**Background**

We sell tiller autopilots to owners of small sailing yachts, through chandlers and our own catalogue. The compass, keypad and driver box exist. We now need the electric linear actuator that pushes and pulls the tiller. It sits in the open cockpit between a socket in the boat and a pin on the tiller. The crew drops it in place and lifts it off with one hand, without tools.

**Goals**

- Thrust of 200 N, push and pull, with 400 N for short gusts.
- Stroke of 250 mm, at 36 mm/s unloaded.
- With the power off, it holds the tiller against 200 N.
- It stops by itself at both ends, even if the driver box keeps the current on, and can then run back.
- It reports its position as a voltage, correct from the moment of switching on.
- Retracted, it is at most 560 mm long, to fit a cockpit locker.
- Mass of at most 1.8 kg.

**Constraints**

- The driver box supplies 12 V, reversed for direction. It has a 15 A fuse and cuts the power when the motor stalls. Rated power is 36 W.
- The box's five-pin plug bears 5 A a pin: two pins for the motor, three for a 5 V position sensor.
- The boat's socket is upright and takes a 9.53 mm pin. The tiller's pin is upright, 6.35 mm across, and may stand 25 mm above or below the height at which the ram lies level.
- IP65, in salt spray and sun.
- 5,000 a year.
- This is a middle-priced product: cost matters, but a ram that fails at sea costs us more.

---

The ram is a strut between two pins, so its main load runs along its axis: 200 N for hours, 400 N in gusts, and whatever the motor can give at stall. Side load comes mainly from its own weight and from people. The hard demands are holding without current, and fitting 250 mm of stroke into 560 mm.

**Holding the tiller with the power off**

A ball screw would be efficient, and that is its fault here. At a lead of 3 mm, 200 N would drive it back with 200 × 3/(2π) × 0.9 = 86 N mm. Through 5:1 gearing that leaves 17 N mm at a motor whose own drag is about 7, so it would need a brake. I take a Tr12 × 3 sliding screw instead. Its lead angle is 5.3°, and with 15° flanks it locks by itself above a friction of 0.09. I expect 0.11 for greased acetal on steel.

The price is torque. At that friction the screw needs 5.1 mm × tan(5.3° + 6.5°), about 1.1 N mm per newton. I allow 30 N for seal and guides, and 90% for the gears. At 5:1 the motor then gives 230 × 1.1/(5 × 0.9) = 56 N mm for 200 N, and 105 for 400 N. A 38 mm brushed motor rated 77 N mm at 3 A, with 134 at stall, covers the first continuously and the second briefly. Its 2.4 ohm limits it to 5 A at 12 V, which is what the plug bears. At stall the ram gives about 134 × 4.5/1.1 − 30 = 518 N, and I check the pieces for that too.

**Fitting the length**

A motor in line behind the gearbox would add its own 78 mm to a 507 mm ram and miss the 560 mm limit. I lay it beside the tube, with its axis 36 mm from the screw's, which leaves 2 mm between motor and tube. A single 5:1 pair over 36 mm needs a wheel 60 mm across. Two pairs, 12/30 and 16/32 teeth of module 0.8, bridge the same distance inside a case 40 mm wide. These gears are sintered steel, since pressing gives teeth and flatted bores without cutting.

**Where the thrust goes**

The screw turns in two 608 ball bearings, held in the front plate between a lip and a circlip. From there the force passes through the gearbox case to an eye on the rear cover, an M6 bolt, the rear adapter and its brass pin. Gear teeth and outer tube carry none of it.

That leaves the tube to guide. It is an aluminium extrusion of teardrop section. The nut's collar slides in the teardrop and cannot turn, so the tiller hole always faces down. The pointed side also holds the screw ports and a slot for the limit switches. A round tube would need a separate key and a separate place for the switches. Steel tube and rod of the same walls would add about 0.48 kg and bring the ram to 1.94 kg, over the limit.

The rod is 20 mm aluminium tube with a 2 mm wall. As a straight column of 740 mm between pins, play in its guides aside, it buckles at π² × 70,000 × 4,637/740² = 5.9 kN. The screw's 8.05 mm root, over 290 mm, buckles at π² × 210,000 × 206/290² = 5.1 kN. The nut is acetal, with nearly nine turns engaged, and 400 N plus drag press its flanks with about 1.2 MPa.

**Two pins that are never level**

A rigid rear socket would bend the ram whenever the tiller pin stands high or low. So the rear adapter is a fork that tilts 3.8° either way on the M6 bolt. The ram is shortest when retracted, and there 434 mm × sin 3.8° still gives 29 mm. The tiller hole is flared 4° a side below its seat. The seat itself is 2.5 mm long and 6.6 mm across, as a pin that fills it and leans the full 3.8° needs 6.35/cos 3.8° + 2.5 × tan 3.8° = 6.53 mm. At 6.5 mm the pin would bind at about 3.2°, which gives only 24 mm there. The price is 0.1 mm more play at the tiller.

Both adapters are black acetal, turned from bar. The rear one is 40 mm thick, and a moulding that solid would hold voids. The push from the rod goes straight onto the floor of the front adapter's bore. Only a pull loads its bolt holes, with 518/(2 × 5 × 1.95) = 27 MPa at stall.

**Knowing where the rod is, and stopping it**

Counting motor pulses loses the position when the power goes. A ten-turn potentiometer keeps it. The screw makes 86 turns between the hard stops, and a 9.73:1 gear train turns that into 8.9.

Two changeover microswitches lie on a strip above the rod, one in each motor lead. A cam on the nut trips each about 3.5 mm before its hard stop. The switch then shorts the motor through a diode, which brakes it, and a bypass diode lets it run back. The hard stops are 259 mm apart and have no buffers, as they are reached only if a switch fails.

The driver box's 15 A fuse is too large for thin wires, so a terminal board in the rear compartment is to carry a 5 A resettable one. That fuse and the diodes aren't in the model yet. Motor leads and switch wires pass the gears in two split grommets. One cable leaves the rear cover through a rubber boot.

**Keeping the sea out**

The rod sweeps 80 cm³ in a stroke, and a closed case would suck water past its seals. A membrane vent in the rear cover opens into the eye's pocket, sheltered by the fork. At 36 mm/s the rod moves 0.7 l/min, which costs about 30 mbar across a vent that passes 1.6 l/min at 70 mbar. An O-ring in the front cap seals the rod. Nitrile gaskets close the gearbox and foam ones the tube's ends, and solid stops set the squeeze of each.

**Making and assembling it**

At 5,000 a year, dies and moulds pay. The three gearbox pieces are zinc die castings, which fill 2 mm walls and need little draft. The front plate's seats are cut in one set-up, so the shafts keep their distances. Nut, cap, tip guide and the potentiometer's two plastic gears are moulded.

Assembly starts from the front plate: bearings, motor, screw, nut and rod, then tube and cap. The gears follow from the rear, then the middle housing with potentiometer and board, the cover, and last the adapters. For service, the rear bolt frees the fork, and three screws then open the compartment where all wires plug in. The front adapter comes off with one bolt.

**What it meets**

- **Thrust:** 200 N is met by calculation, at about 2.2 A or 27 W, within 36 W. 400 N is met for short gusts only, as it exceeds the motor's rated torque. At a friction of 0.15 it takes 430 × 1.3/4.5 = 124 of the 134 N mm, so the wiring's losses must still be worked out. The cross bolt sits 20 mm above the mounting pin's root, so at stall that pin bends with 518 × 20/85 = 122 MPa. Half-hard C360 bar yields at about 310 MPa but soft bar at 125, so the drawing must ask for half-hard.
- **Stroke:** met at nominal sizes, with 252 mm between the points where the switches trip, and up to 254 mm with an unloaded rod's coasting. To be tested; a loaded rod coasts less, and a nut riding 0.2 mm high in the tube trips each switch 0.2 × 4.5/1.3 = 0.7 mm sooner on the cam's ramp. Even then the switches trip 259 − 2 × 4.2 = 250.6 mm apart. Each switch tripping 0.09 mm early would use up the last 0.6, so its tolerance must be known before release. Hard stops 255 mm apart would leave 246.6.
- **Speed:** not shown, as it passes by 1% on a guessed drag. The motor's 3860 rpm would drive the rod at 38.6 mm/s, and 30 N of drag takes 30 × 1.1/4.5 = 7.3 N mm, which leaves 38.6 × (1 − 7.3/134) = 36.5 mm/s. To be tested, since the seal decides it: above 37 N of drag the speed is missed, and the seal needs less squeeze. A winding for 3750 rpm would give 3% more torque per ampere, but only 35.5 mm/s.
- **Holding 200 N:** expected, as I put the friction at 0.11 and the screw locks above 0.09. To be tested with vibration; if the rod creeps, the motor needs a brake.
- **Stopping, and position at switch-on:** the potentiometer gives the position; stopping rests on diodes still to be drawn, and is to be tested.
- **Length:** met, 507 mm at the inner hard stop and about 509 where the switch leaves it.
- **Mass:** 1.46 kg estimated, to be weighed.
- **Height difference:** met, with 29 mm either way where the ram is shortest, and more beyond.
- **Boat's pins, and lifting off by hand:** met, with a plain 9.53 mm pin for the socket and a hole, 6.6 mm across at its seat, for the tiller's pin.
- **5 A a pin:** met at 12 V and 20 °C, without margin. At 0 °C the winding stalls at 5/0.92 = 5.4 A, a miss. Can your box limit it to 5 A? A charging battery at 14 V would stall the motor at 5.8 A until the box cuts out. Does your box pass that 14 V on? If so, it must be checked that the box cuts out before the pins overheat, as 5.8 A heats them (5.8/5)² = 1.35 times as much as 5 A. A motor of 14/5 = 2.8 ohm would spare them, but at 12 V it would then stall at 134 × 2.4/2.8 = 115 N mm, too close to the 105 for 400 N.
- **IP65, salt spray and sun:** to be tested.
- **Cost:** not costed.

Three weak spots stay open. At full extension the rod is guided over only 46 mm, so a knee on the ram is its worst enemy. What side force it bears there must be worked out; the length limit leaves 50 mm for a longer guide. The tiller hole's seat is 2.5 mm long and sees 400/(6.35 × 2.5) = 25 MPa in a gust. It will wear first, in a piece that is easy to replace; if it wears fast, it needs a metal bush. The O-ring is also the rod's only wiper against dried salt, so the cap should gain a scraper ring.

design.py (build123d, millimetres) builds the pieces and their assembly, and ends with product, the parts list, where each made piece names the folder of its shop programs. Its other words: bodies: what moves as one, the first standing still; joins: how the copies of a body hold; joints: a tree, each at 0 in the pose drawn; holds_by: the pair that keeps a setting, or hand, or load; flexible: thin and springy; stops: copies that meet at the end of a range; couples: gears, screws, belts and cables; followers: pushed along until they touch; cables: drawn only; order: each copy with the way it comes from, and how far; show: about six seconds of the product at work; stands: false if it is held, hung or bolted down; mounted: what a wall, door or bench holds; part_of: the larger machine; yearly: how many are made in a year; spec: the ratings, loads, sizes and flows of such a product; drives: what moves each axis; tools: tool points with their payload. Part 1 of 2:

FILE: design.py
"""Tiller autopilot ram: 12 V, 250 mm stroke, 200 N, 36 mm/s unloaded, with limit switches and a position potentiometer.

Pieces are drawn in the ram's frame: Z along the lead screw toward the rear, from the gearbox's front face;
X from the motor toward the tube's flat top; Y along the cross bolts.
"""

import math

from build123d import *


STROKE = 250  # the least between the places where the limit switches trip
TRAVEL = STROKE + 9  # between the hard stops: each switch trips 3.5 before its stop, or 4.2 where the nut rides high, and shorts the motor, which halts the rod within 1
AXIS_HEIGHT = 20
GASKET_T, JOINT = 1, 0.75  # nitrile sheet, and as squeezed
FOAM_T, FOAM_JOINT = 1.5, 1  # closed-cell sheet, and as squeezed
POINT = 118  # drill points
EDGE, BEVEL, LEAD_IN = 0.3, 0.8, 0.3  # a broken edge, a chamfer, the mouth of a seat
BLEND = 0.5  # inside corners of the castings
M3_CLEAR = 3.4

# Gear train: module, teeth, profile shift
PINION, CLUSTER_WHEEL = (0.8, 12, 0.35), (0.8, 30, -0.35)
CLUSTER_PINION, OUTPUT_WHEEL = (0.8, 16, 0.2), (0.8, 32, -0.2)
SENSOR_PINION, RELAY_WHEEL = (0.8, 13, 0.5), (0.8, 35, -0.5)
RELAY_PINION, SENSOR_WHEEL = (0.5, 13, 0.4), (0.5, 47, -0.4)  # the travel takes 8.9 of the potentiometer's 10 turns
PRESSURE_ANGLE = 20
THINNING = 0.06  # off each tooth, for backlash
CLUSTER_X = -CLUSTER_PINION[0] * (CLUSTER_PINION[1] + OUTPUT_WHEEL[1]) / 2
MOTOR_X = CLUSTER_X - PINION[0] * (PINION[1] + CLUSTER_WHEEL[1]) / 2
SENSOR_X = CLUSTER_X - RELAY_PINION[0] * (RELAY_PINION[1] + SENSOR_WHEEL[1]) / 2
GEAR_PIN_D, GEAR_PIN_L, GEAR_PIN_Z = 4, 28, 1.5
PIN_DRILL_D, PIN_DRILL_PAST, PIN_END_ROOM = 3.8, 0.5, 0.5  # both its holes are blind
PIN_PRESS_D, PIN_SLIP_D, CLUSTER_BORE, RELAY_BORE = 3.98, 4.03, 6.98, 4.2
BUSH_D, BUSH_L = 7, 4
SHIM_D, SHIM_T, END_PLAY = 8, 0.5, 0.1
PIN_BOSS_R, PIN_BOSS_Z = 4.2, 6
PINION_Z, PINION_W, PINION_BORE, PINION_SEAT_L, PINION_KEY = 6, 5.8, 3.98, 3.6, (3.8, 1.45)
CLUSTER_Z, CLUSTER_W, CLUSTER_L = PIN_BOSS_Z + SHIM_T + END_PLAY, 5, 10.8
RELAY_Z, RELAY_W, RELAY_L, RELAY_LEAD_IN = CLUSTER_Z + CLUSTER_L + SHIM_T + 2 * END_PLAY, 2.5, 6.5, 0.7
SPACER_BORE, SPACER_D, SPACER_L = 6.1, 12, 9.2
OUTPUT_W, OUTPUT_L, OUTPUT_BORE, OUTPUT_FLAT = 5, 8.8, 6.12, 2.68
SENSOR_WHEEL_Z, SENSOR_WHEEL_W, SENSOR_HUB_D, SENSOR_HUB_L = 21.2, 2.5, 10, 4.4

# Gearbox
CASE_R, CASE_TOP, CASE_SHOULDER, CASE_TOP_HALF, CASE_CORNER = 20, 21, 13, 11, 1
PLATE_T, MIDDLE_END, COVER_END = 5.5, 40.25, 57
MIDDLE_Z, COVER_Z = PLATE_T + JOINT, MIDDLE_END + JOINT
COVER_INSET, COVER_DRAFT, COVER_EDGE, SCREW_SEAT, NOTCH_R = 0.3, 1, 0.6, 54, 4.4
WALL, PLATE_FLOOR, PLATE_RIM, COVER_FLOOR = 2, 3, 2.5, 2.8
PARTITION_Z, PARTITION_END = 30.5, 32.5
POST_R, POST_Z, COLUMN_R, COLUMN_REACH, SPIGOT_R, SPIGOT_Z = 3.6, 13, 3.75, 4.4, 3.3, 43
CORNER_SCREW = (11.5, 13)
CORNER_WAY = math.degrees(math.atan2(CASE_TOP - CASE_SHOULDER, CASE_R - CASE_TOP_HALF))
CASE_SCREWS = [(CORNER_SCREW[0], side * CORNER_SCREW[1], side * CORNER_WAY) for side in (1, -1)]  # x, y, way to the wall
CASE_SCREWS += [(MOTOR_X - 14.2, 0, 180)]
NOTCHES = [(x, y, math.copysign(90, y) if y else way) for x, y, way in CASE_SCREWS]  # the screws' recesses; two open to the sides
CASE_SCREW_L, CASE_SCREW_HOLE, POST_THREAD, POST_DRILL = 50, 4.4, 10.1, 11.2  # M4
HEAD_SEAL_CORD, HEAD_SEAL_SEAT_D, HEAD_SEAL_DEPTH = 1, 6.6, 0.8  # O-ring 4 x 1 under each head
BEARING_BORE, BEARING_D, BEARING_W, BEARING_SPLIT = 8, 22, 7, 12.5  # ball bearing 608
BEARING_Z = -11
BEARING_END = BEARING_Z + 2 * BEARING_W
OUTPUT_Z = BEARING_END + SPACER_L
CIRCLIP_GROOVE, CIRCLIP_SLOT, CIRCLIP_T = 23, 1.1, 1  # DIN 472
BOSS_R, BOSS_Z, BOSS_HOLE, BOSS_CORE, BORE_STOCK = 12.7, -14, 17, 21.4, 0.4
PAD_T, PAD_INSET = 1.5, 0.2
STOP_INSET, MOTOR_STOP_D = 1.7, 33.2  # faces inside the gaskets, which take the screws' pull
PILOT_R = 13.4  # centres the tube
LUG_ANGLE, LUG_IN, LUG_OUT, LUG_W, LUG_L, LUG_SCREW_Z = 50, 15.1, 20.5, 10, 13, -8
LUG_SCREW_L, LUG_HOLE = 8, 3.2  # each M3 screw runs from its lug through the tube's wall into the pilot
LUG_WAYS = [90 + LUG_ANGLE, -90 - LUG_ANGLE]
WIRE_D, WIRE_PITCH = 1.3, 1.4
WINDOW, WINDOW_CORNER, WINDOW_DRAFT = 5.6, 0.3, 1  # the switch plug and the motor plug pass through plate and partition
SWITCH_WAY_X, LEAD_ANGLE, LEAD_WAY_R = 15.6, -130, 13.1  # middles of the windows
# A split grommet runs from each window of the plate to the one in the partition, its back toward the gears
GROMMET_BACK, GROMMET_OPEN, GROMMET_WALL, GROMMET_PLAY = -1.6, 2.4, 1.2, 0.1
GROMMET_TOP_Z, GROMMET_WAIST, GROMMET_W, GROMMET_TONGUE = PARTITION_END + 1, 6.2, 9.2, 8
VENT_HOLE, VENT_OPEN, VENT_RECESS, VENT_D, VENT_T = 3, 8, 0.8, 14, 0.3  # lets out the 80 cm3 that the rod sweeps, into the eye's pocket
EYE_Z, EYE_END, EYE_W, EYE_T, EYE_POCKET, EYE_HOLE = 66.5, 73.5, 18, 17.7, 10.4, 6.1
BOOT_WAY, BOOT_Z, BOOT_NECK_R = 140, 45.3, 4.3
BOOT_SQUEEZE = 0.2

# Outer tube and front cap
TUBE_R, TUBE_TOP, TUBE_TOP_HALF, TUBE_L = 15, 21, 8, 309
TUBE_Z = -PAD_T - FOAM_JOINT
TUBE_WALL = 1.5
PORT, PORT_CORE, PORT_SLIT, PORT_THREAD = (14.8, 6), 2.5, 1.2, 11  # M3 screw ports
PORTS = [(PORT[0], side * PORT[1]) for side in (1, -1)]
CHANNEL_HALF, PORT_FOOT, PORT_TOP, CHANNEL_TOP = 3.5, 12.5, 17.3, 19.8
SLOT_IN, SLOT_OUT, SLOT_HALF, LIP_HALF = 18, 19.1, 6.7, 5.5  # the slot takes only the switch strip's bare edges
CAP_Z, CAP_T = TUBE_Z - TUBE_L - FOAM_JOINT, 6.8
CAP_SPIGOT_L, CAP_BORE, CAP_CORE, CAP_SEAT, CAP_RECESS_D, CAP_LEAD_IN = 12, 20.25, 19.7, 2.5, 6, (0.8, 1.5)
CAP_WASHER = (3.05, 5.8, 0.5)  # seals under each cap screw's head
CAP_PIN_R, CAP_PIN_WAY, CAP_PIN_D = 14.3, 44, 1.6
SEAL_CORD, SEAL_GROOVE_D, SEAL_GROOVE_W, SEAL_Z = 2, 23.3, 2.65, -3.2  # O-ring 20 x 2

# Rolled lead screw Tr12 x 3, nut and rod
LEAD, SCREW_D, SCREW_CREST, SCREW_ROOT, NUT_MINOR, FLANK = 3, 12, 11.5, 8.05, 9, 15  # the root is DIN 103's for rolled threads; the crest is as high as the bar fills it
SCREW_GROOVE, NUT_GROOVE = 0.95, 1.2  # widths at the root
SCREW_BAR_D, COLLAR_L, RELIEF_L, RUN_OUT_D = 10, 2.5, 5, 8  # the collar is the bar, left unrolled
JOURNAL_END = BEARING_END - 0.5
FLAT_Z = JOURNAL_END + 0.1
SEAT_D, SEAT_FLAT, SEAT_END, TAIL_D, TAIL_END, TAIL_RELIEF_D, TAIL_RELIEF_L = 6, 2.6, 19.5, 5, 29, 3.8, 1.6
NUT_COLLAR_L, NUT_L, NUT_HUB_D, NUT_CORE, NUT_PLAY = 15, 30, 16, 8.8, 0.2
NUT_EAR, NUT_FLOOR, NUT_CHANNEL_HALF, NUT_GROOVES, NUT_GROOVE_W = 12.2, 10.1, 3.6, (-4.6, -10.4), 2.2
CAM_TOP, CAM_W, CAM_FLAT, CAM_RAMP = 11.4, 3, 3, 4.5
CAM_Z = CAM_RAMP + CAM_FLAT / 2 - NUT_COLLAR_L
NUT_DRAFT = 0.6
NUT_GATE_Y = 12.7  # a flat on the middle rib keeps the gate's stub off the tube
NUT_BLANK_D, NUT_MOUTH_D, NUT_LEAD_IN, NUT_CHAMFER = 17.6, 12.8, 1.9, 0.7
NUT_PILOT_L, NUT_ROOT_R = 7, 0.4  # the spigot is plain next to the collar, where the rod bends it
NUT_CREST = (LEAD / 2 - BOSS_Z) % LEAD  # where the screw's crest passes +X
THREAD_END = BOSS_Z - NUT_L - TRAVEL
TIP_D, TIP_L, TIP_THREAD, TIP_DRILL, TIP_CENTRE_D, GUIDE_D, GUIDE_BORE = 7, 3, 10.5, 13, 4.6, 15.7, 7.15
ROD_D, ROD_BORE, ROD_THREAD_D, ROD_PITCH, ROD_THREAD_L, ROD_PILOT_D, ROD_MOUTH_D = 20, 16, 17, 1, 17, 17.1, 17.7
ROD_Z, ROD_L = BOSS_Z - NUT_COLLAR_L, 309.5
ROD_PIN_D, ROD_PIN_L, ROD_PIN_WALL, ROD_PIN_Z, ROD_PIN_FLOOR = 3, 4, 0.6, -3.75, 7.2  # two spring pins lock the rod on its nut
PLUG_SEAT_D, PLUG_D, PLUG_L, PLUG_FLANGE, PLUG_SEAT_L, PLUG_LEAD_IN, PLUG_HOLE = 16.4, 16.45, 15, 1.5, 16, 0.4, 5.5

# Adapters
FRONT_BOLT_Z, FRONT_BOLT_HOLE = -332, 5.1
NOSE_Z, NOSE_D, NOSE_NECK_D, NOSE_L, NOSE_STEP, NOSE_CONE, NOSE_FLAT = CAP_Z - CAP_T - 0.3, 25, 18, 55.5, 22, 2.5, 12
NOSE_BORE, NOSE_LEAD_IN, NOSE_DEPTH = 20.1, 0.5, NOSE_Z - ROD_Z + ROD_L + PLUG_FLANGE
TILLER_HOLE, TILLER_Z = 6.6, -367.5  # for the 1/4 in (6.35) tiller pin, which needs 6.53 to lean as far as the fork tilts
TILLER_DEPTH, TILLER_SEAT_L, TILLER_FLARE, TILLER_SINK_D = 13, 2.5, 4, 9  # flared below its seat, so that the pin may lean
TILLER_MOUTH_D = TILLER_HOLE + 2 * (TILLER_DEPTH - TILLER_SEAT_L) * math.tan(math.radians(TILLER_FLARE))
FORK_Z, FORK_D, FORK_L, FORK_SLOT, FORK_DEPTH, FORK_FLAT = 58.2, 40, 73.5, 18, 17, 19.5
FORK_SEAT, FORK_RECESS_D = 15.5, 11
MOUNT_Z, MOUNT_D, MOUNT_OUT, MOUNT_CHAMFER = 114, 9.53, 37, 1  # 3/8 in, for the cockpit socket
MOUNT_IN, MOUNT_SEAT_D, MOUNT_HOLE, MOUNT_KNURL = 26, 9.58, 9.5, (3, 21)  # knurled, and pressed to the hole's floor
WASHER_M5, WASHER_M6 = (5.3, 10, 1), (6.4, 14, 1.2)
TIP_WASHER = (4.3, 15, 1.25)  # backs the whole of the tip guide, which is the outer stop
NOSE_SPOT_D, FORK_SPOT_D = WASHER_M5[1] + 0.5, WASHER_M6[1] + 0.5

# Motor
MOTOR_VOLTS, MOTOR_OHMS = 12, 2.4  # 5 A at start and stall
MOTOR_Z = -JOINT
MOTOR_D, MOTOR_CAP_T, MOTOR_CAN_L, MOTOR_END_T, MOTOR_BOSS_D, MOTOR_BOSS_L, TIE_R = 38, 4, 66.5, 2.5, 12, 3.5, 14.4
MOTOR_CAN_Z = -MOTOR_CAP_T - JOINT
MOTOR_END_Z = MOTOR_CAN_Z - MOTOR_CAN_L - JOINT
MOTOR_BORE, MOTOR_SPIGOT_L, MOTOR_PILOT_D, MOTOR_SHAFT_D, MOTOR_KEY, MOTOR_BUSH = 34, 3, 13, 4, (3.7, 1.4), (8, 6)
MOTOR_SCREWS, MOTOR_LEAD_HOLE, MOTOR_LEAD_R = [(0, 12.5), (0, -12.5)], 5, 13.8
STACK_Z, STACK_L, STACK_R, STACK_SLOTS, STACK_SLOT_R, COMMUTATOR_D, BRUSH_Z = -27, 35, 11.8, 7, 2.3, 9, -13.5

# Potentiometer, switch strip and terminal board
POT_D, POT_L, POT_BUSH_D, POT_BUSH_L, POT_SHAFT_D, POT_FLAT, POT_HOLE, POT_NUT_T = 22.2, 18.6, 9.525, 6.5, 6.35, 2.4, 9.6, 2.4
POT_LUGS, POT_LUG_L = (9.5, 14, 5), 3.5  # terminals 1 (counter-clockwise end), 2 (wiper, the rearmost) and 3 (clockwise end)
POT_PEG_AT, POT_PEG_D, POT_PEG_L, POT_PEG_HOLE = (0, 7.4), 1.6, 1.4, 1.8  # keeps its body from turning
STRIP_T, STRIP_W, STRIP_L, STRIP_Z = 0.8, 13, TUBE_L - 0.6, TUBE_Z - 0.3
STRIP_X = SLOT_IN  # a foam pad behind each switch keeps the strip on the slot's lips
SWITCH_PAD, SWITCH_PAD_SLOT = (21, 10, 1), (14, 3)
SWITCH_L, SWITCH_H, SWITCH_T, SWITCH_PITCH, SWITCH_PIN_HOLE = 12.8, 6.5, 5.8, 5.08, 1.4
PLUNGER_AT, PLUNGER_D, PLUNGER_FREE = -1.5, 1.6, 7.7
PLUNGER_PRESSED = CAM_TOP - (STRIP_X - PLUNGER_FREE)  # 1.1 of its 1.2, or 0.9 where the nut lies on the tube's floor; it trips at 0.5, and a high cam lifts the strip on its pad
INNER_PLUNGER_Z = BOSS_Z + CAM_Z
OUTER_PLUNGER_Z = INNER_PLUNGER_Z - TRAVEL
SWITCHES = [STRIP_Z - z - PLUNGER_AT for z in (INNER_PLUNGER_Z, OUTER_PLUNGER_Z)]  # along the strip
STRIP_PADS, STRIP_PAD_HOLE = [(6, -1.5), (11, -1.5), (6, 1.5), (11, 1.5)], 1
STRIP_COPPER_HALF = LIP_HALF - 1.1  # no copper comes nearer to the lips
BOARD_Z, BOARD_T, BOARD_FROM, BOARD_TO, BOARD_W, BOARD_CORNER = 35, 1.2, -16.5, 7.2, 32, 1.5
BOARD_SCREWS, BOARD_HOLE, BOARD_BOSS_R, BOARD_BOSS_Z = [(3.2, 10.5), (3.2, -10.5)], 3.2, 3, 28
HEADER_PITCH, HEADER_HOLE, HEADER_BASE, WIRE_PLUG_H, WIRE_PLUG_W, WIRE_BEND_R = 2.54, 1.2, 2.5, 8.5, 5, 4.2
HEADERS = {"Cable": ((1, 5), -5, 8.2, 180), "Motor": ((1, 2), -5, -2.2, 180), "Sensor": ((1, 3), -5, -10, 180), "Switch": ((2, 2), 3.2, 0, 0)}  # rows and ways, x, y, turn
WIRE_PLUG_Z = BOARD_Z + BOARD_T + HEADER_BASE + WIRE_PLUG_H

# Cable
CABLE_D, BOOT_D, BOOT_TIP_D, BOOT_FLANGE, BOOT_STRAIGHT, BOOT_BEND_R, BOOT_BEND, BOOT_INNER = 6.5, 9.4, 8.4, 10.4, 1.5, 20, 48, 15.6
DECK_PLUG_D, DECK_PLUG_L, DECK_PLUG_AT, DECK_PLUG_WAY = 19, 49, (-108, -262), -55

BASE = (Align.CENTER, Align.CENTER, Align.MIN)
CUT = Mode.SUBTRACT


def polar(radius, angle):
    return radius * math.cos(math.radians(angle)), radius * math.sin(math.radians(angle))


def point_length(d):
    return d / 2 / math.tan(math.radians(POINT / 2))


def centre_depth(d):
    return d / 2 / math.tan(math.radians(30))


def facing(origin, way):
    """A place whose Z points along way."""
    return Plane(origin, z_dir=way).location


def peg(radius, start, end, draft=0, mode=Mode.ADD):
    """A round boss or hole along Z, narrowing from start to end by its draft."""
    length = abs(end - start)
    with Locations(facing((0, 0, start), (0, 0, end - start))):
        if draft:
            Cone(radius, radius - length * math.tan(math.radians(draft)), length, align=BASE, mode=mode)
        else:
            Cylinder(radius, length, align=BASE, mode=mode)


def prism(sketch, start, end, draft=0, mode=Mode.ADD):
    """A sketch drawn out along Z, narrowing from start to end by its draft."""
    extrude(Pos(0, 0, start) * sketch, amount=abs(end - start), dir=(0, 0, math.copysign(1, end - start)), taper=draft, mode=mode)


def drilled(d, depth, thread=0, thread_depth=0):
    """A blind hole down from Z = 0, with the drill's point and its thread."""
    peg(d / 2, 0, -depth, mode=CUT)
    with Locations(facing((0, 0, -depth), (0, 0, -1))):
        Cone(d / 2, 0, point_length(d), align=BASE, mode=CUT)
    if thread:
        peg(thread / 2, 0, -thread_depth, mode=CUT)


def turned(*corners, mode=Mode.ADD):
    """The outline of (diameter, z) corners, revolved about Z."""
    with BuildSketch(Plane.XZ) as section:
        Polygon(*[(d / 2, z) for d, z in corners], align=None)
    revolve(section.sketch, axis=Axis.Z, mode=mode)


def blend(*heights):
    """Rounds the inside corners that lie level at these heights."""
    for z in heights:
        fillet([edge for edge in edges().filter_by(Plane.XY) if abs(edge.center().Z - z) < 0.001 and edge.is_interior], BLEND)


def oblong(width, height, corner, at=(0, 0), turn=0):
    with BuildSketch() as outline:
        with Locations(at):
            RectangleRounded(width, height, corner, rotation=turn)
    return outline.sketch


def flatted(d, flat):
    """A shaft's section with one flat, toward +X."""
    with BuildSketch() as outline:
        Circle(d / 2)
        with Locations((flat + d / 2, 0)):
            Rectangle(d, d, mode=CUT)
    return outline.sketch


def case_outline(inset=0):
    with BuildSketch() as outline:
        with BuildLine():
            side = [(MOTOR_X, -CASE_R), (CASE_SHOULDER, -CASE_R), (CASE_TOP, -CASE_TOP_HALF)]
            Polyline(*side, *[(x, -y) for x, y in reversed(side)])
            ThreePointArc((MOTOR_X, CASE_R), (MOTOR_X - CASE_R, 0), (MOTOR_X, -CASE_R))
        make_face()
        if inset:
            offset(amount=-inset, kind=Kind.INTERSECTION)
        fillet([v for v in outline.vertices() if v.X > 0], CASE_CORNER)
    return outline.sketch


def tube_outline(inset=0, corner=1):
    """The teardrop: a circle about the rod, two tangent flanks and a flat top."""
    lean = math.atan2(TUBE_TOP_HALF, TUBE_TOP) + math.acos(TUBE_R / math.hypot(TUBE_TOP, TUBE_TOP_HALF))
    radius, top = TUBE_R - inset, TUBE_TOP - inset
    x, y = polar(radius, math.degrees(lean))
    half = (radius - top * math.cos(lean)) / math.sin(lean)
    with BuildSketch() as outline:
        with BuildLine():
            Polyline((x, -y), (top, -half), (top, half), (x, y))
            ThreePointArc((x, y), (-radius, 0), (x, -y))
        make_face()
        fillet(outline.vertices().group_by(Axis.X)[-1], corner)
    return outline.sketch


def tube_stop():
    """The face inside a tube gasket that bears on the tube's screw ports."""
    with BuildSketch() as outline:
        add(tube_outline(STOP_INSET))
        with Locations((PORT_FOOT - 1, 0)):
            Rectangle(TUBE_TOP, 2 * TUBE_R, align=(Align.MIN, Align.CENTER), mode=Mode.INTERSECT)
    return outline.sketch


def column_outline(x, y, way, radius=COLUMN_R, reach=COLUMN_REACH):
    """A screw column, tied to the wall that lies in direction way."""
    with BuildSketch() as outline:
        with BuildLine():
            Polyline((0, -radius), (reach, -radius), (reach, radius), (0, radius))
            ThreePointArc((0, radius), (-radius, 0), (0, -radius))
        make_face()
    return Location((x, y), way) * outline.sketch


def tied_column(x, y, way):
    """A column inside a housing; those beside the screw fill the corner up to the side wall."""
    if not y:
        return column_outline(x, y, way)
    wall, (dx, dy), (rx, ry) = CASE_R - WALL / 2 - abs(y), polar(COLUMN_R, abs(way) - 90), polar(COLUMN_REACH, abs(way))
    with BuildSketch() as outline:
        with BuildLine():
            Polyline((dx, dy), (dx + rx, dy + ry), (0, wall), (-COLUMN_R, wall), (-COLUMN_R, 0))
            ThreePointArc((-COLUMN_R, 0), (0, -COLUMN_R), (dx, dy))
        make_face()
        if y < 0:
            mirror(about=Plane.XZ, mode=Mode.REPLACE)
    return Pos(x, y) * outline.sketch


def gear_outline(module, teeth, shift, half_turned=False):
    """Involute teeth with round roots. A tooth lies on +X, or a gap if half_turned."""
    pressure, step = math.radians(PRESSURE_ANGLE), 360 / teeth
    pitch = module * teeth / 2
    base, tip, root = pitch * math.cos(pressure), pitch + module * (1 + shift), pitch - module * (1.25 - shift)
    foot = max(base, root + 0.35 * module)

    def half_width(radius):
        roll = math.acos(base / radius)
        at_pitch = (module * (math.pi / 2 + 2 * shift * math.tan(pressure)) - THINNING) / (2 * pitch)
        return math.degrees(at_pitch + math.tan(pressure) - pressure - math.tan(roll) + roll)

    with BuildSketch() as outline:
        with BuildLine():
            for k in range(teeth):
                middle = (k + half_turned / 2) * step
                rise, fall = ([polar(r, middle + side * half_width(r)) for r in (foot, (foot + tip) / 2, tip)] for side in (-1, 1))
                ThreePointArc(*rise)
                ThreePointArc(rise[-1], polar(tip, middle), fall[-1])
                ThreePointArc(*reversed(fall))
                ThreePointArc(fall[0], polar(root, middle + step / 2), polar(foot, middle + step - half_width(foot)))
        make_face()
    return outline.sketch


def thread_turn(root_d, mouth_d, width):
    """One turn of a trapezoidal groove, which starts on +X at Z = 0."""
    mouth = width + abs(mouth_d - root_d) * math.tan(math.radians(FLANK))
    with BuildPart() as groove:
        with BuildLine():
            Helix(LEAD, LEAD, root_d / 2)
        with BuildSketch(Plane.XZ):
            Polygon((root_d / 2, -width / 2), (mouth_d / 2, -mouth / 2), (mouth_d / 2, mouth / 2), (root_d / 2, width / 2), align=None)
        sweep(is_frenet=True)
    return groove.part


def wire_ways():
    """Where the switch wires and the motor leads cross the gear room; X points away from the gears."""
    x, y = polar(LEAD_WAY_R, LEAD_ANGLE)
    return [Location((SWITCH_WAY_X, 0)), Location((MOTOR_X + x, y), LEAD_ANGLE)]


def window(grow=0):
    return oblong(WINDOW + 2 * grow, WINDOW + 2 * grow, WINDOW_CORNER + grow)


def lug_place(way, radius):
    """On a tube lug's screw axis, pointing outward."""
    return facing((*polar(radius, way), LUG_SCREW_Z), (*polar(1, way), 0))


def boot_frame():
    """At the cable's way out: Z points outward from the motor's axis, X toward the rear."""
    return Plane((MOTOR_X, 0, BOOT_Z), x_dir=(0, 0, 1), z_dir=(*polar(1, BOOT_WAY), 0))


def boot_neck(grow=0):
    """The notch in the cover's rim, and the boot's neck that fills it."""
    radius, rim = BOOT_NECK_R + grow, COVER_Z - BOOT_Z
    x, y = polar(radius, 88)
    with BuildSketch() as outline:
        with BuildLine():
            mouth = y + (x - rim) * math.tan(math.radians(2))
            Polyline((x, y), (rim, mouth), (rim, -mouth), (x, -y))
            ThreePointArc((x, -y), (radius, 0), (x, y))
        make_face()
    return outline.sketch


# Gearbox castings


def front_plate_casting():
    with BuildSketch() as pocket:
        add(case_outline(PLATE_RIM))
        Circle(BOSS_R, mode=CUT)
        with Locations((CLUSTER_X, 0)):
            Circle(PIN_BOSS_R, mode=CUT)
            Rectangle(2 * PIN_BOSS_R, PLATE_RIM, align=(Align.MIN, Align.CENTER), mode=CUT)
        for x, y, way in CASE_SCREWS:
            add(column_outline(x, y, way), mode=CUT)
        for x, y, _ in CASE_SCREWS[:2]:
            with Locations(Location((x, y), math.degrees(math.atan2(y, x)))):
                Rectangle(2 * POST_R, POST_R, align=(Align.MAX, Align.CENTER), mode=CUT)
    with BuildPart() as core:
        top = PLATE_FLOOR + BLEND
        prism(window((top - BOSS_Z) * math.tan(math.radians(WINDOW_DRAFT))), BOSS_Z, top, WINDOW_DRAFT)
    with BuildPart() as plate:
        prism(case_outline(), PLATE_T, 0, 1.5)
        prism(pocket.sketch, PLATE_T, PLATE_FLOOR, mode=CUT)
        blend(PLATE_FLOOR)
        prism(tube_outline(PAD_INSET), 0, -PAD_T, 1)
        prism(tube_stop(), -PAD_T, TUBE_Z)
        peg(PILOT_R, -PAD_T, BOSS_Z, 0.8)
        with Locations((MOTOR_X, 0)):
            peg(MOTOR_STOP_D / 2, 0, MOTOR_Z)
        for way in LUG_WAYS:
            prism(oblong(LUG_OUT - LUG_IN, LUG_W, 0.8, polar((LUG_IN + LUG_OUT) / 2, way), way), 0, -LUG_L, 1)
            prism(oblong(LUG_OUT - LUG_IN, LUG_W - 2, 0.8, polar(LUG_IN, way), way), 0, -PAD_T)
        with Locations(*[(x, y) for x, y, _ in CASE_SCREWS]):
            peg(POST_R, PLATE_T, POST_Z, 1.2)
        with Locations((CLUSTER_X, 0)):
            peg(PIN_BOSS_R, PLATE_T, PIN_BOSS_Z)
        peg(BOSS_CORE / 2, PLATE_T, BEARING_Z + BORE_STOCK, 1.4, CUT)
        peg(BOSS_HOLE / 2, BOSS_Z, BEARING_Z + BORE_STOCK, 3, CUT)
        with Locations((MOTOR_X, 0)):
            peg(MOTOR_PILOT_D / 2 - 0.25, PLATE_FLOOR, MOTOR_Z, 3, CUT)
        with Locations(*wire_ways()):
            add(core.part, mode=CUT)
    return plate.part


def make_front_plate():
    with BuildPart() as plate:
        add(front_plate_casting())
        peg(BEARING_D / 2, PLATE_T, BEARING_Z, mode=CUT)
        turned((0, PLATE_T), (BEARING_D + 2 * LEAD_IN, PLATE_T), (BEARING_D, PLATE_T - LEAD_IN), (0, PLATE_T - LEAD_IN), mode=CUT)
        peg(CIRCLIP_GROOVE / 2, BEARING_END, BEARING_END + CIRCLIP_SLOT, mode=CUT)
        with Locations((MOTOR_X, 0)):
            peg(MOTOR_PILOT_D / 2, PLATE_FLOOR, MOTOR_Z, mode=CUT)
            with Locations(*MOTOR_SCREWS):
                peg(M3_CLEAR / 2, PLATE_FLOOR, MOTOR_Z, mode=CUT)
        with Locations((CLUSTER_X, 0)):
            peg(PIN_PRESS_D / 2, PIN_BOSS_Z, GEAR_PIN_Z, mode=CUT)
            peg(PIN_DRILL_D / 2, PIN_BOSS_Z, GEAR_PIN_Z - PIN_DRILL_PAST, mode=CUT)
        with Locations(*PORTS):
            peg(M3_CLEAR / 2, PLATE_FLOOR + BLEND, TUBE_Z, mode=CUT)
        with Locations(*[(x, y, POST_Z) for x, y, _ in CASE_SCREWS]):
            drilled(3.3, POST_DRILL, 4, POST_THREAD)
        with Locations(*[lug_place(way, LUG_OUT) for way in LUG_WAYS]):
            peg(3 / 2, 0, BEARING_D / 2 - 1 - LUG_OUT, mode=CUT)
    return plate.part


def middle_housing_casting():
    with BuildPart() as housing:
        prism(case_outline(), MIDDLE_Z, MIDDLE_END, 0.5)
        prism(case_outline(WALL), MIDDLE_Z, PARTITION_Z, 1.2, CUT)
        prism(case_outline(WALL + COVER_INSET), MIDDLE_END, PARTITION_END, 2, CUT)
        for screw in CASE_SCREWS:
            prism(tied_column(*screw), PARTITION_Z, POST_Z, 1)
            prism(tied_column(*screw), PARTITION_END, MIDDLE_END, 1.5)
        with Locations(*[(x, y) for x, y, _ in CASE_SCREWS]):
            peg(SPIGOT_R, MIDDLE_END, SPIGOT_Z)
            peg(CASE_SCREW_HOLE / 2 + 0.35, POST_Z, PARTITION_Z + 1, 1.1, CUT)
            peg(CASE_SCREW_HOLE / 2 + 0.25, SPIGOT_Z, PARTITION_Z + 1, 1.5, CUT)
        with Locations((CLUSTER_X, 0)):
            peg(PIN_BOSS_R, PARTITION_Z, RELAY_Z + RELAY_L + 2 * END_PLAY, 2.5)  # holds the gear pin's rear end
        with Locations(*BOARD_SCREWS):
            peg(BOARD_BOSS_R, PARTITION_END, BOARD_Z)
            peg(BOARD_BOSS_R, PARTITION_Z, BOARD_BOSS_Z)
        blend(PARTITION_Z, PARTITION_END)
        seat = WINDOW / 2 - GROMMET_BACK + GROMMET_PLAY  # takes the grommet's tongue
        for way in wire_ways():
            for opening in (window(), oblong(seat, GROMMET_TONGUE + 2 * GROMMET_PLAY, WINDOW_CORNER, ((WINDOW - seat) / 2, 0))):
                prism(way * opening, PARTITION_Z - BLEND, PARTITION_END + BLEND, mode=CUT)
        with Locations((SENSOR_X, 0)):
            peg(POT_HOLE / 2 - 0.4, PARTITION_Z, PARTITION_END, mode=CUT)
            with Locations(POT_PEG_AT):
                peg(POT_PEG_HOLE / 2, PARTITION_Z, PARTITION_END, mode=CUT)
    return housing.part


def make_middle_housing():
    pin_end = GEAR_PIN_Z + GEAR_PIN_L + PIN_END_ROOM
    with BuildPart() as housing:
        add(middle_housing_casting())
        with Locations((CLUSTER_X, 0)):
            peg(PIN_SLIP_D / 2, RELAY_Z, pin_end, mode=CUT)
            peg(PIN_DRILL_D / 2, RELAY_Z, pin_end + PIN_DRILL_PAST, mode=CUT)
        with Locations((SENSOR_X, 0)):
            peg(POT_HOLE / 2, PARTITION_Z, PARTITION_END, mode=CUT)
        with Locations(*BOARD_SCREWS):
            peg(3 / 2, BOARD_Z, BOARD_BOSS_Z, mode=CUT)
    return housing.part


def rear_cover_casting():
    floor = COVER_END - COVER_FLOOR
    with BuildPart() as eye:
        prism(oblong(EYE_W, EYE_T, 2.5), COVER_END, EYE_END, 0.7)
        chamfer(eye.faces().sort_by(Axis.Z)[-1].edges(), 2)
        prism(oblong(EYE_POCKET, EYE_POCKET, 1.5), EYE_END, COVER_END + 1, 1.4, CUT)
    with BuildPart() as cover:
        prism(case_outline(COVER_INSET), COVER_Z, COVER_END, COVER_DRAFT)
        rim = cover.faces().sort_by(Axis.Z)[-1].edges()
        prism(case_outline(WALL + COVER_INSET), COVER_Z, floor, 1.8, CUT)
        add(eye.part)
        blend(floor, COVER_END, COVER_END + 1)
        fillet(rim, COVER_EDGE)
        for screw, notch in zip(CASE_SCREWS, NOTCHES):
            prism(column_outline(*notch, NOTCH_R + 1.6, CASE_R) & case_outline(WALL / 2), floor, SCREW_SEAT - WALL)  # floor under the screw's recess, out to the wall where it opens
            prism(tied_column(*screw), SCREW_SEAT - WALL, SPIGOT_Z, 1.5)
        for notch in NOTCHES[:2]:
            prism(column_outline(*notch, NOTCH_R, CASE_R), COVER_END, SCREW_SEAT, mode=CUT)
        with Locations(CASE_SCREWS[2][:2]):
            peg(NOTCH_R - 0.1, COVER_END, SCREW_SEAT, mode=CUT)
        with Locations(*[(x, y) for x, y, _ in CASE_SCREWS]):
            peg(CASE_SCREW_HOLE / 2 + 0.35, SPIGOT_Z, SCREW_SEAT, 1.7, CUT)
            peg(HEAD_SEAL_SEAT_D / 2, SCREW_SEAT, SCREW_SEAT - HEAD_SEAL_DEPTH, mode=CUT)
        peg(VENT_OPEN / 2, floor, floor + VENT_RECESS, mode=CUT)
        peg(VENT_HOLE / 2, COVER_END + 1, floor + VENT_RECESS, 3, CUT)
        extrude(boot_frame().offset(BOOT_INNER) * boot_neck(), amount=CASE_R - BOOT_INNER + 1, dir=boot_frame().z_dir, mode=CUT)
    return cover.part


def make_rear_cover():
    with BuildPart() as cover:
        add(rear_cover_casting())
        with Locations(facing((0, 0, EYE_Z), (0, 1, 0))):
            peg(EYE_HOLE / 2, -EYE_T, EYE_T, mode=CUT)
    return cover.part


# Gaskets


def make_case_gasket():
    with BuildPart() as gasket:
        prism(case_outline(COVER_INSET / 3), 0, GASKET_T)
        prism(case_outline(WALL + COVER_INSET / 3), 0, GASKET_T, mode=CUT)
    return gasket.part


def make_tube_gasket():
    """Foam, because the tube's screws stand at one side of it and could not squeeze rubber at the other."""
    with BuildPart() as gasket:
        prism(tube_outline(), 0, FOAM_T)
        prism(tube_outline(TUBE_WALL), 0, FOAM_T, mode=CUT)
    return gasket.part


def make_motor_gasket():
    with BuildPart() as gasket:
        peg(MOTOR_D / 2, 0, GASKET_T)
        peg(MOTOR_BORE / 2, 0, GASKET_T, mode=CUT)
    return gasket.part


def make_switch_pad():
    with BuildPart() as pad:
        with BuildSketch():
            RectangleRounded(*SWITCH_PAD)
            RectangleRounded(*SWITCH_PAD_SLOT, 1, mode=CUT)  # clears the switch's pins
        extrude(amount=FOAM_T)
    return pad.part


def split_grommet(start):
    """A channel that is slipped over the wires once their plug has passed; its shoulders lie between plate and partition."""
    foot, waist, body, tongue = WINDOW / 2 - GROMMET_PLAY, GROMMET_WAIST / 2, GROMMET_W / 2, GROMMET_TONGUE / 2
    shoulder = PARTITION_Z - 2 * GROMMET_PLAY
    side = [(foot, start), (foot, PLATE_FLOOR), (waist, PLATE_FLOOR), (waist, PIN_BOSS_Z), (body, PIN_BOSS_Z + 2), (body, shoulder), (tongue, shoulder),
            (tongue, GROMMET_TOP_Z - BEVEL), (tongue - BEVEL, GROMMET_TOP_Z)]
    with BuildPart() as grommet:
        with BuildSketch(Plane.YZ.offset(GROMMET_BACK)):
            Polygon(*side, *[(-y, z) for y, z in reversed(side)], align=None)
        extrude(amount=GROMMET_WALL)
        with Locations((GROMMET_BACK, 0, start)):
            with GridLocations(0, 2 * foot - GROMMET_WALL, 1, 2):
                Box(GROMMET_OPEN - GROMMET_BACK, GROMMET_WALL, GROMMET_TOP_Z - start, align=(Align.MIN, Align.CENTER, Align.MIN))
            Box(foot + GROMMET_BACK, 2 * foot, PLATE_FLOOR - start, align=(Align.MAX, Align.CENTER, Align.MIN))  # fills the plate's window
    return grommet.part


def make_wire_grommet():
    return split_grommet(MOTOR_Z)


def make_switch_grommet():
    return split_grommet(TUBE_Z)


# Tube, cap, rod and screw


def tube_section():
    flank = TUBE_R - 2 * TUBE_WALL
    block = [(PORT_FOOT, flank), (PORT_FOOT, PORT[1] - 0.6), (PORT_FOOT + 1, CHANNEL_HALF), (PORT_TOP, CHANNEL_HALF), (PORT_TOP, LIP_HALF), (SLOT_IN, LIP_HALF),
             (SLOT_IN, SLOT_HALF), (SLOT_OUT, SLOT_HALF), (SLOT_OUT, LIP_HALF), (TUBE_TOP, LIP_HALF), (TUBE_TOP, flank)]
    with BuildSketch() as hollow:
        add(tube_outline(TUBE_WALL))
        for side in (1, -1):
            Polygon(*[(x, side * y) for x, y in block[::-side]], align=None, mode=CUT)
        with Locations((CHANNEL_TOP, 0)):
            Rectangle(TUBE_WALL, 2 * LIP_HALF, align=(Align.MAX, Align.CENTER))
        fillet([v for v in hollow.vertices() if v.X > PORT_FOOT - 1], 0.3)
        with Locations(*PORTS):
            Circle(PORT_CORE / 2)
        with Locations((PORT[0], 0)):
            Rectangle(PORT_SLIT, 2 * PORT[1])
    with BuildSketch() as section:
        add(tube_outline())
        add(hollow.sketch, mode=CUT)
    return section.sketch


def make_outer_tube():
    with BuildPart() as tube:
        prism(tube_section(), 0, -TUBE_L)
        with Locations(*PORTS):
            peg(3 / 2, 0, -PORT_THREAD, mode=CUT)
            peg(3 / 2, -TUBE_L, PORT_THREAD - TUBE_L, mode=CUT)
        with Locations(*[Pos(0, 0, -TUBE_Z) * lug_place(way, TUBE_R) for way in LUG_WAYS]):
            peg(LUG_HOLE / 2, 1, -2 * TUBE_WALL, mode=CUT)
    return tube.part


def front_cap_moulding():
    with BuildPart() as cap:
        prism(tube_outline(), 0, -CAP_T, 1)
        fillet(cap.faces().sort_by(Axis.Z)[0].edges(), 0.5)
        peg(PILOT_R, 0, CAP_SPIGOT_L, 0.6)
        chamfer(cap.faces().sort_by(Axis.Z)[-1].edges(), 0.6)
        prism(tube_stop(), 0, FOAM_JOINT)
        peg(CAP_CORE / 2, CAP_SPIGOT_L, -CAP_T, 0.6, CUT)
        with Locations(*PORTS):
            peg(CAP_RECESS_D / 2 + 0.1, -CAP_T, -CAP_SEAT, 1, CUT)
            peg(M3_CLEAR / 2, -CAP_SEAT, FOAM_JOINT, mode=CUT)
        prism(oblong(4.6, 3, 1, (PORT[0] + 1.4, 0)), FOAM_JOINT, 2.2 - CAP_T, 1, CUT)  # cores out the lobe
        with Locations(*[polar(CAP_PIN_R, side * CAP_PIN_WAY) for side in (1, -1)]):
            peg(CAP_PIN_D / 2, 0, 2.2 - CAP_T, 1, CUT)  # and the flanks
    return cap.part


def make_front_cap():
    with BuildPart() as cap:
        add(front_cap_moulding())
        turned((0, CAP_SPIGOT_L), (CAP_BORE + 2 * CAP_LEAD_IN[0], CAP_SPIGOT_L), (CAP_BORE, CAP_SPIGOT_L - CAP_LEAD_IN[1]), (CAP_BORE, -CAP_T), (0, -CAP_T), mode=CUT)
        peg(SEAL_GROOVE_D / 2, SEAL_Z - SEAL_GROOVE_W / 2, SEAL_Z + SEAL_GROOVE_W / 2, mode=CUT)
    return cap.part


def make_rod():
    seat = PLUG_SEAT_L - ROD_L
    with BuildPart() as rod:
        turned((ROD_MOUTH_D, 0), (ROD_D - 2 * EDGE, 0), (ROD_D, -EDGE), (ROD_D, EDGE - ROD_L), (ROD_D - 2 * EDGE, -ROD_L), (PLUG_SEAT_D + 2 * PLUG_LEAD_IN, -ROD_L),
               (PLUG_SEAT_D, PLUG_LEAD_IN - ROD_L), (PLUG_SEAT_D, seat), (ROD_BORE, seat), (ROD_BORE, -ROD_THREAD_L), (ROD_THREAD_D, -ROD_THREAD_L),
               (ROD_THREAD_D, -NUT_PILOT_L), (ROD_PILOT_D, -NUT_PILOT_L), (ROD_PILOT_D, (ROD_PILOT_D - ROD_MOUTH_D) / 2))
        with Locations(facing((0, 0, ROD_PIN_Z), (0, 1, 0))):
            peg(ROD_PIN_D / 2, -ROD_D, ROD_D, mode=CUT)
        with Locations(facing((0, 0, FRONT_BOLT_Z - ROD_Z), (0, 1, 0))):
            peg(FRONT_BOLT_HOLE / 2, -ROD_D, ROD_D, mode=CUT)
    return rod.part


def make_rod_plug():
    with BuildPart() as plug:
        turned((0, PLUG_L), (PLUG_D - 1, PLUG_L), (PLUG_D, PLUG_L - 1), (PLUG_D, 0), (ROD_D, 0), (ROD_D, BEVEL - PLUG_FLANGE), (ROD_D - 2 * BEVEL, -PLUG_FLANGE), (0, -PLUG_FLANGE))
        with Locations(facing((0, 0, FRONT_BOLT_Z - ROD_Z + ROD_L), (0, 1, 0))):
            peg(PLUG_HOLE / 2, -ROD_D, ROD_D, mode=CUT)
    return plug.part


def screw_tail(relief=True):
    """The lead screw's rear end: the lock nut's thread, the gear's seat, the bearings' journal and their shoulder."""
    groove = [(TAIL_D, SEAT_END + TAIL_RELIEF_L), (TAIL_RELIEF_D, SEAT_END + TAIL_RELIEF_L), (TAIL_RELIEF_D, SEAT_END)] if relief else [(TAIL_D, SEAT_END)]
    return [(TAIL_RELIEF_D, TAIL_END), (TAIL_D, TAIL_END - (TAIL_D - TAIL_RELIEF_D) / 2), *groove, (SEAT_D - 2 * EDGE, SEAT_END), (SEAT_D, SEAT_END - EDGE), (SEAT_D, JOURNAL_END),
            (BEARING_BORE - 2 * LEAD_IN, JOURNAL_END), (BEARING_BORE, JOURNAL_END - LEAD_IN), (BEARING_BORE, BEARING_Z), (SCREW_BAR_D, BEARING_Z)]


def make_lead_screw():
    collar = BEARING_Z - COLLAR_L
    run_out, tip = collar - RELIEF_L, THREAD_END - TIP_L
    with BuildPart() as threaded:
        peg(SCREW_CREST / 2, run_out, THREAD_END)
        turns = range(math.floor(THREAD_END / LEAD) - 1, math.ceil(run_out / LEAD) + 1)
        with Locations(*[(0, 0, k * LEAD) for k in turns]):
            add(thread_turn(SCREW_ROOT, SCREW_D + 0.6, SCREW_GROOVE), mode=CUT)
    with BuildPart() as tail:
        turned((0, TAIL_END), *screw_tail(), (SCREW_BAR_D, collar), (RUN_OUT_D, collar), (RUN_OUT_D, run_out), (0, run_out))
        with Locations((SEAT_FLAT, 0, FLAT_Z)):
            Box(SEAT_D, SEAT_D, TAIL_END, align=(Align.MIN, Align.CENTER, Align.MIN), mode=CUT)
    with BuildPart() as spigot:
        turned((0, THREAD_END + 1), (TIP_D, THREAD_END + 1), (TIP_D, tip + EDGE), (TIP_D - 2 * EDGE, tip), (TIP_CENTRE_D, tip), (0, tip + centre_depth(TIP_CENTRE_D)))
    with BuildPart() as screw:
        add([threaded.part, tail.part, spigot.part])
        with Locations(facing((0, 0, tip), (0, 0, -1))):
            drilled(3.3, TIP_DRILL, 4, TIP_THREAD)
    return screw.part


def drive_nut_moulding():
    """The collar slides in the tube's teardrop, which keeps it from turning; its cam presses the limit switches."""
    reach, slope = TUBE_R, math.tan(math.radians(1))
    with BuildSketch() as collar:
        add(tube_outline(TUBE_WALL + NUT_PLAY))
        with Locations((NUT_EAR, 0)):
            Rectangle(reach, 2 * reach, align=(Align.MIN, Align.CENTER), mode=CUT)
        Polygon((NUT_FLOOR, -NUT_CHANNEL_HALF), (reach, -NUT_CHANNEL_HALF - 0.4), (reach, NUT_CHANNEL_HALF + 0.4), (NUT_FLOOR, NUT_CHANNEL_HALF), align=None, mode=CUT)
        fillet([v for v in collar.vertices() if v.X > NUT_FLOOR - 1], 0.5)
    with BuildPart() as grooves:
        with BuildSketch(Plane.XZ):
            with Locations(*[(0, z) for z in NUT_GROOVES]):
                half = [(-reach, NUT_GROOVE_W / 2 + reach * slope), (0, NUT_GROOVE_W / 2), (reach, NUT_GROOVE_W / 2 + reach * slope)]
                Polygon(*[(x, -z) for x, z in half], *reversed(half), align=None)
        extrude(amount=reach, both=True)
        peg(NUT_HUB_D / 2, 0, -NUT_COLLAR_L, mode=CUT)
    with BuildPart() as nut:
        prism(collar.sketch, 0, -NUT_COLLAR_L)
        add(grooves.part, mode=CUT)
        with Locations((0, NUT_GATE_Y, -NUT_COLLAR_L / 2)):
            Box(2 * reach, reach, NUT_GROOVES[0] - NUT_GROOVES[1], align=(Align.CENTER, Align.MIN, Align.CENTER), mode=CUT)
        with BuildSketch(Plane.XZ):
            Polygon((0, 0), (0, -NUT_COLLAR_L), (NUT_FLOOR, -NUT_COLLAR_L), (CAM_TOP, CAM_Z - CAM_FLAT / 2), (CAM_TOP, CAM_Z + CAM_FLAT / 2),
                    (NUT_FLOOR, CAM_Z + CAM_FLAT / 2 + CAM_RAMP), (NUT_FLOOR, 0), align=None)
        extrude(amount=CAM_W / 2, both=True)
        peg(NUT_BLANK_D / 2, -NUT_COLLAR_L, -NUT_L, NUT_DRAFT)
        for end in (0, -NUT_L):
            peg(NUT_CORE / 2, end, -NUT_L / 2, NUT_DRAFT, CUT)
        turned((0, 0), (NUT_MOUTH_D, 0), (0, -NUT_MOUTH_D / 2), mode=CUT)  # the thread runs out in this cone
    return nut.part

def make_drive_nut():
    with BuildPart() as stock:
        turned((ROD_THREAD_D, -NUT_COLLAR_L), (ROD_D, -NUT_COLLAR_L), (ROD_D, -NUT_L), (ROD_THREAD_D - 2 * NUT_CHAMFER, -NUT_L), (ROD_THREAD_D, NUT_CHAMFER - NUT_L))
        fillet(stock.edges().filter_by(GeomType.CIRCLE).group_by(Axis.Z)[-1].sort_by(SortBy.RADIUS)[0], NUT_ROOT_R)
    with BuildPart() as nut:
        add(drive_nut_moulding())
        add(stock.part, mode=CUT)
        with Locations(*[facing((0, 0, ROD_PIN_Z - NUT_COLLAR_L), (0, side, 0)) for side in (1, -1)]):
            peg(ROD_PIN_D / 2, ROD_PIN_FLOOR, ROD_D / 2, mode=CUT)
        turned((0, 0), (NUT_MINOR, 0), (NUT_MINOR, NUT_LEAD_IN - NUT_L), (NUT_MOUTH_D, -NUT_L), (0, -NUT_L), mode=CUT)
        with Locations(*[(0, 0, NUT_CREST - k * LEAD) for k in range(NUT_L // LEAD + 3)]):
            add(thread_turn(SCREW_D, NUT_MINOR - 0.6, NUT_GROOVE), mode=CUT)
    return nut.part


def make_tip_guide():
    with BuildPart() as guide:
        turned((GUIDE_BORE, 0), (GUIDE_D, 0), (GUIDE_D, BEVEL - TIP_L), (GUIDE_D - 2 * BEVEL, -TIP_L), (GUIDE_BORE, -TIP_L))
    return guide.part


# Gears


def make_motor_pinion():
    with BuildPart() as pinion:
        prism(gear_outline(*PINION, half_turned=True), 0, PINION_W)
        peg(PINION_BORE / 2, 0, PINION_SEAT_L, mode=CUT)  # pressed on the shaft
        prism(flatted(*PINION_KEY), PINION_SEAT_L, PINION_W, mode=CUT)  # driven by its flat
    return pinion.part


def make_cluster_gear():
    with BuildPart() as gear:
        prism(gear_outline(*CLUSTER_WHEEL), 0, CLUSTER_W)
        prism(gear_outline(*CLUSTER_PINION, half_turned=True), CLUSTER_W, CLUSTER_L)
        peg(CLUSTER_BORE / 2, 0, CLUSTER_L, mode=CUT)
    return gear.part


def make_gear_spacer():
    with BuildPart() as spacer:
        turned((SPACER_BORE, 0), (SPACER_D, 0), (SPACER_D, SPACER_L - EDGE), (SPACER_D - 2 * EDGE, SPACER_L), (SPACER_BORE, SPACER_L))
    return spacer.part


def make_output_gear():
    with BuildPart() as gear:
        prism(gear_outline(*OUTPUT_WHEEL), 0, OUTPUT_W)
        prism(gear_outline(*SENSOR_PINION), OUTPUT_W, OUTPUT_L)
        prism(flatted(OUTPUT_BORE, OUTPUT_FLAT), 0, OUTPUT_L, mode=CUT)
    return gear.part


def make_relay_gear():
    with BuildPart() as gear:
        prism(gear_outline(*RELAY_WHEEL), 0, RELAY_W)
        prism(gear_outline(*RELAY_PINION), RELAY_W, RELAY_L)
        tip = RELAY_PINION[0] * (RELAY_PINION[1] + 2 + 2 * RELAY_PINION[2])
        turned((tip - 2 * RELAY_LEAD_IN, RELAY_L), (tip + 1, RELAY_L), (tip + 1, RELAY_L - RELAY_LEAD_IN - 0.5), mode=CUT)  # leads the sensor wheel into mesh
        peg(RELAY_BORE / 2, 0, RELAY_L, mode=CUT)
    return gear.part


def make_sensor_wheel():
    with BuildPart() as wheel:
        prism(gear_outline(*SENSOR_WHEEL), 0, SENSOR_WHEEL_W)
        peg(SENSOR_HUB_D / 2, SENSOR_WHEEL_W, SENSOR_HUB_L)
        prism(flatted(POT_SHAFT_D - 0.08, POT_FLAT), 0, SENSOR_HUB_L, mode=CUT)
    return wheel.part


# Adapters


def make_front_adapter():
    with BuildPart() as nose:
        turned((NOSE_BORE + 2 * NOSE_LEAD_IN, 0), (NOSE_D - 2 * EDGE, 0), (NOSE_D, -EDGE), (NOSE_D, -NOSE_STEP), (NOSE_NECK_D, -NOSE_STEP - NOSE_CONE),
               (NOSE_NECK_D, BEVEL - NOSE_L), (NOSE_NECK_D - 2 * BEVEL, -NOSE_L), (0, -NOSE_L), (0, -NOSE_DEPTH), (NOSE_BORE, -NOSE_DEPTH), (NOSE_BORE, -NOSE_LEAD_IN))
        with Locations(*[facing((0, 0, FRONT_BOLT_Z - NOSE_Z), (0, side, 0)) for side in (1, -1)]):
            peg(FRONT_BOLT_HOLE / 2, 0, NOSE_D, mode=CUT)
            peg(NOSE_SPOT_D / 2, NOSE_FLAT, NOSE_D, mode=CUT)
        with Locations(facing((-NOSE_NECK_D / 2, 0, TILLER_Z - NOSE_Z), (-1, 0, 0))):
            drilled(TILLER_HOLE, TILLER_DEPTH)
            peg(TILLER_MOUTH_D / 2, 0, TILLER_SEAT_L - TILLER_DEPTH, TILLER_FLARE, CUT)
            Cone(0, TILLER_SINK_D / 2, TILLER_SINK_D / 2, align=(Align.CENTER, Align.CENTER, Align.MAX), mode=CUT)
    return nose.part


def make_rear_adapter():
    with BuildPart() as fork:
        peg(FORK_D / 2, 0, FORK_L)
        chamfer(fork.edges().filter_by(GeomType.CIRCLE), BEVEL)
        Box(2 * FORK_D, FORK_SLOT, FORK_DEPTH, align=BASE, mode=CUT)
        with Locations(facing((0, 0, EYE_Z - FORK_Z), (0, 1, 0))):
            peg(EYE_HOLE / 2, -FORK_D, FORK_D, mode=CUT)
            peg(FORK_SPOT_D / 2, FORK_FLAT, FORK_D, mode=CUT)
            peg(FORK_RECESS_D / 2, -FORK_SEAT, -FORK_D, mode=CUT)
        with Locations(facing((-FORK_D / 2, 0, MOUNT_Z - FORK_Z), (-1, 0, 0))):
            peg(MOUNT_HOLE / 2, 0, -MOUNT_IN, mode=CUT)
    return fork.part


def make_mounting_pin():
    end = MOUNT_IN + MOUNT_OUT
    with BuildPart() as pin:
        turned((0, end), (MOUNT_D - 2 * MOUNT_CHAMFER, end), (MOUNT_D, end - MOUNT_CHAMFER), (MOUNT_D, MOUNT_IN), (MOUNT_SEAT_D, MOUNT_IN - 1),
               (MOUNT_SEAT_D, MOUNT_CHAMFER), (MOUNT_SEAT_D - MOUNT_CHAMFER, 0), (0, 0))
    return pin.part


# Circuit boards


def header_pins(name):
    (rows, ways), x, y, _ = HEADERS[name]
    return [(x + (row - (rows - 1) / 2) * HEADER_PITCH, y + ((ways - 1) / 2 - k) * HEADER_PITCH) for k in range(ways) for row in range(rows)]


def make_switch_strip():
    with BuildPart() as strip:
        with BuildSketch():
            Rectangle(STRIP_L, STRIP_W, align=(Align.MIN, Align.CENTER))
            with Locations(*[(x + k * SWITCH_PITCH, 0) for x in SWITCHES for k in (-1, 0, 1)]):
                Circle(SWITCH_PIN_HOLE / 2, mode=CUT)
            with Locations(*STRIP_PADS):
                Circle(STRIP_PAD_HOLE / 2, mode=CUT)
        extrude(amount=STRIP_T)
    return strip.part


def make_terminal_board():
    with BuildPart() as board:
        with BuildSketch():
            add(oblong(BOARD_TO - BOARD_FROM, BOARD_W, BOARD_CORNER, ((BOARD_FROM + BOARD_TO) / 2, 0)))
            with Locations(*BOARD_SCREWS):
                Circle(BOARD_HOLE / 2, mode=CUT)
            with Locations(*[pin for name in HEADERS for pin in header_pins(name)]):
                Circle(HEADER_HOLE / 2, mode=CUT)
        extrude(amount=BOARD_T)
    return board.part


# The motor, bought complete; its origin is the middle of its mounting face


def make_motor_front_cap():
    with BuildPart() as cap:
        peg(MOTOR_D / 2, 0, -MOTOR_CAP_T)
        peg(MOTOR_BORE / 2, -MOTOR_CAP_T, MOTOR_CAN_Z - MOTOR_SPIGOT_L)
        turned((0, 0), (MOTOR_PILOT_D - 0.05, 0), (MOTOR_PILOT_D - 0.05, 3), (MOTOR_PILOT_D - 1, 3.5), (0, 3.5))
        peg(MOTOR_BUSH[0] / 2, 3.5, 3.5 - MOTOR_BUSH[1], mode=CUT)
        peg(MOTOR_SHAFT_D / 2 + 1, 0, MOTOR_CAN_Z - MOTOR_SPIGOT_L, mode=CUT)
        with Locations(*MOTOR_SCREWS):
            peg(3 / 2, 0, -6.5, mode=CUT)
        with Locations((TIE_R, 0), (-TIE_R, 0)):
            peg(2.5 / 2, -2, MOTOR_CAN_Z - MOTOR_SPIGOT_L, mode=CUT)
        with Locations(polar(MOTOR_LEAD_R, LEAD_ANGLE)):
            peg(MOTOR_LEAD_HOLE / 2, 0, MOTOR_CAN_Z - MOTOR_SPIGOT_L, mode=CUT)
    return cap.part


def make_motor_end_cap():
    face = -MOTOR_END_T
    with BuildPart() as cap:
        turned((0, face - MOTOR_BOSS_L), (MOTOR_BOSS_D - 0.8, face - MOTOR_BOSS_L), (MOTOR_BOSS_D, face - MOTOR_BOSS_L + 0.4), (MOTOR_BOSS_D, face), (MOTOR_D - 0.8, face),
               (MOTOR_D, face + 0.4), (MOTOR_D, 0), (MOTOR_BORE, 0), (MOTOR_BORE, MOTOR_SPIGOT_L), (0, MOTOR_SPIGOT_L))
        peg(MOTOR_BUSH[0] / 2, MOTOR_SPIGOT_L, MOTOR_SPIGOT_L - MOTOR_BUSH[1], mode=CUT)
        with Locations((TIE_R, 0), (-TIE_R, 0)):
            peg(2.7 / 2, face, MOTOR_SPIGOT_L, mode=CUT)
    return cap.part


def make_motor_tie_screw():
    with BuildPart() as screw:
        peg(5.2 / 2, 0, 1.2)  # its captive sealing washer
        with Locations((0, 0, 1.2)):
            add(make_pan_screw(2.5, -MOTOR_END_Z + 0.5))
    return screw.part


def make_motor_magnet():
    with BuildPart() as magnet:
        with BuildSketch(Plane.XZ):
            with Locations((STACK_R + 0.4, 0)):
                Rectangle(MOTOR_BORE / 2 - STACK_R - 0.4, STACK_L, align=(Align.MIN, Align.MAX))
        revolve(axis=Axis.Z, revolution_arc=130)
    return magnet.part


def make_motor_brush_holder():
    with BuildPart() as holder:
        peg(MOTOR_BORE / 2 - 0.5, MOTOR_CAN_Z - MOTOR_SPIGOT_L, BRUSH_Z + 3)
        with Locations((0, 0, BRUSH_Z)):
            Box(6, MOTOR_BORE - 3, 6)
            Box(4, MOTOR_BORE - 5, 4, mode=CUT)
        peg(COMMUTATOR_D / 2 + 1.5, 0, STACK_Z, mode=CUT)
        with Locations(polar(MOTOR_LEAD_R, LEAD_ANGLE)):
            peg(MOTOR_LEAD_HOLE / 2, MOTOR_CAN_Z - MOTOR_SPIGOT_L, 0)  # sleeves the leads through the cap
            peg(MOTOR_LEAD_HOLE / 2 - 0.8, BRUSH_Z + 4, 0, mode=CUT)
        with Locations((TIE_R, 0), (-TIE_R, 0)):
            peg(2.7 / 2, 0, STACK_Z, mode=CUT)
    return holder.part
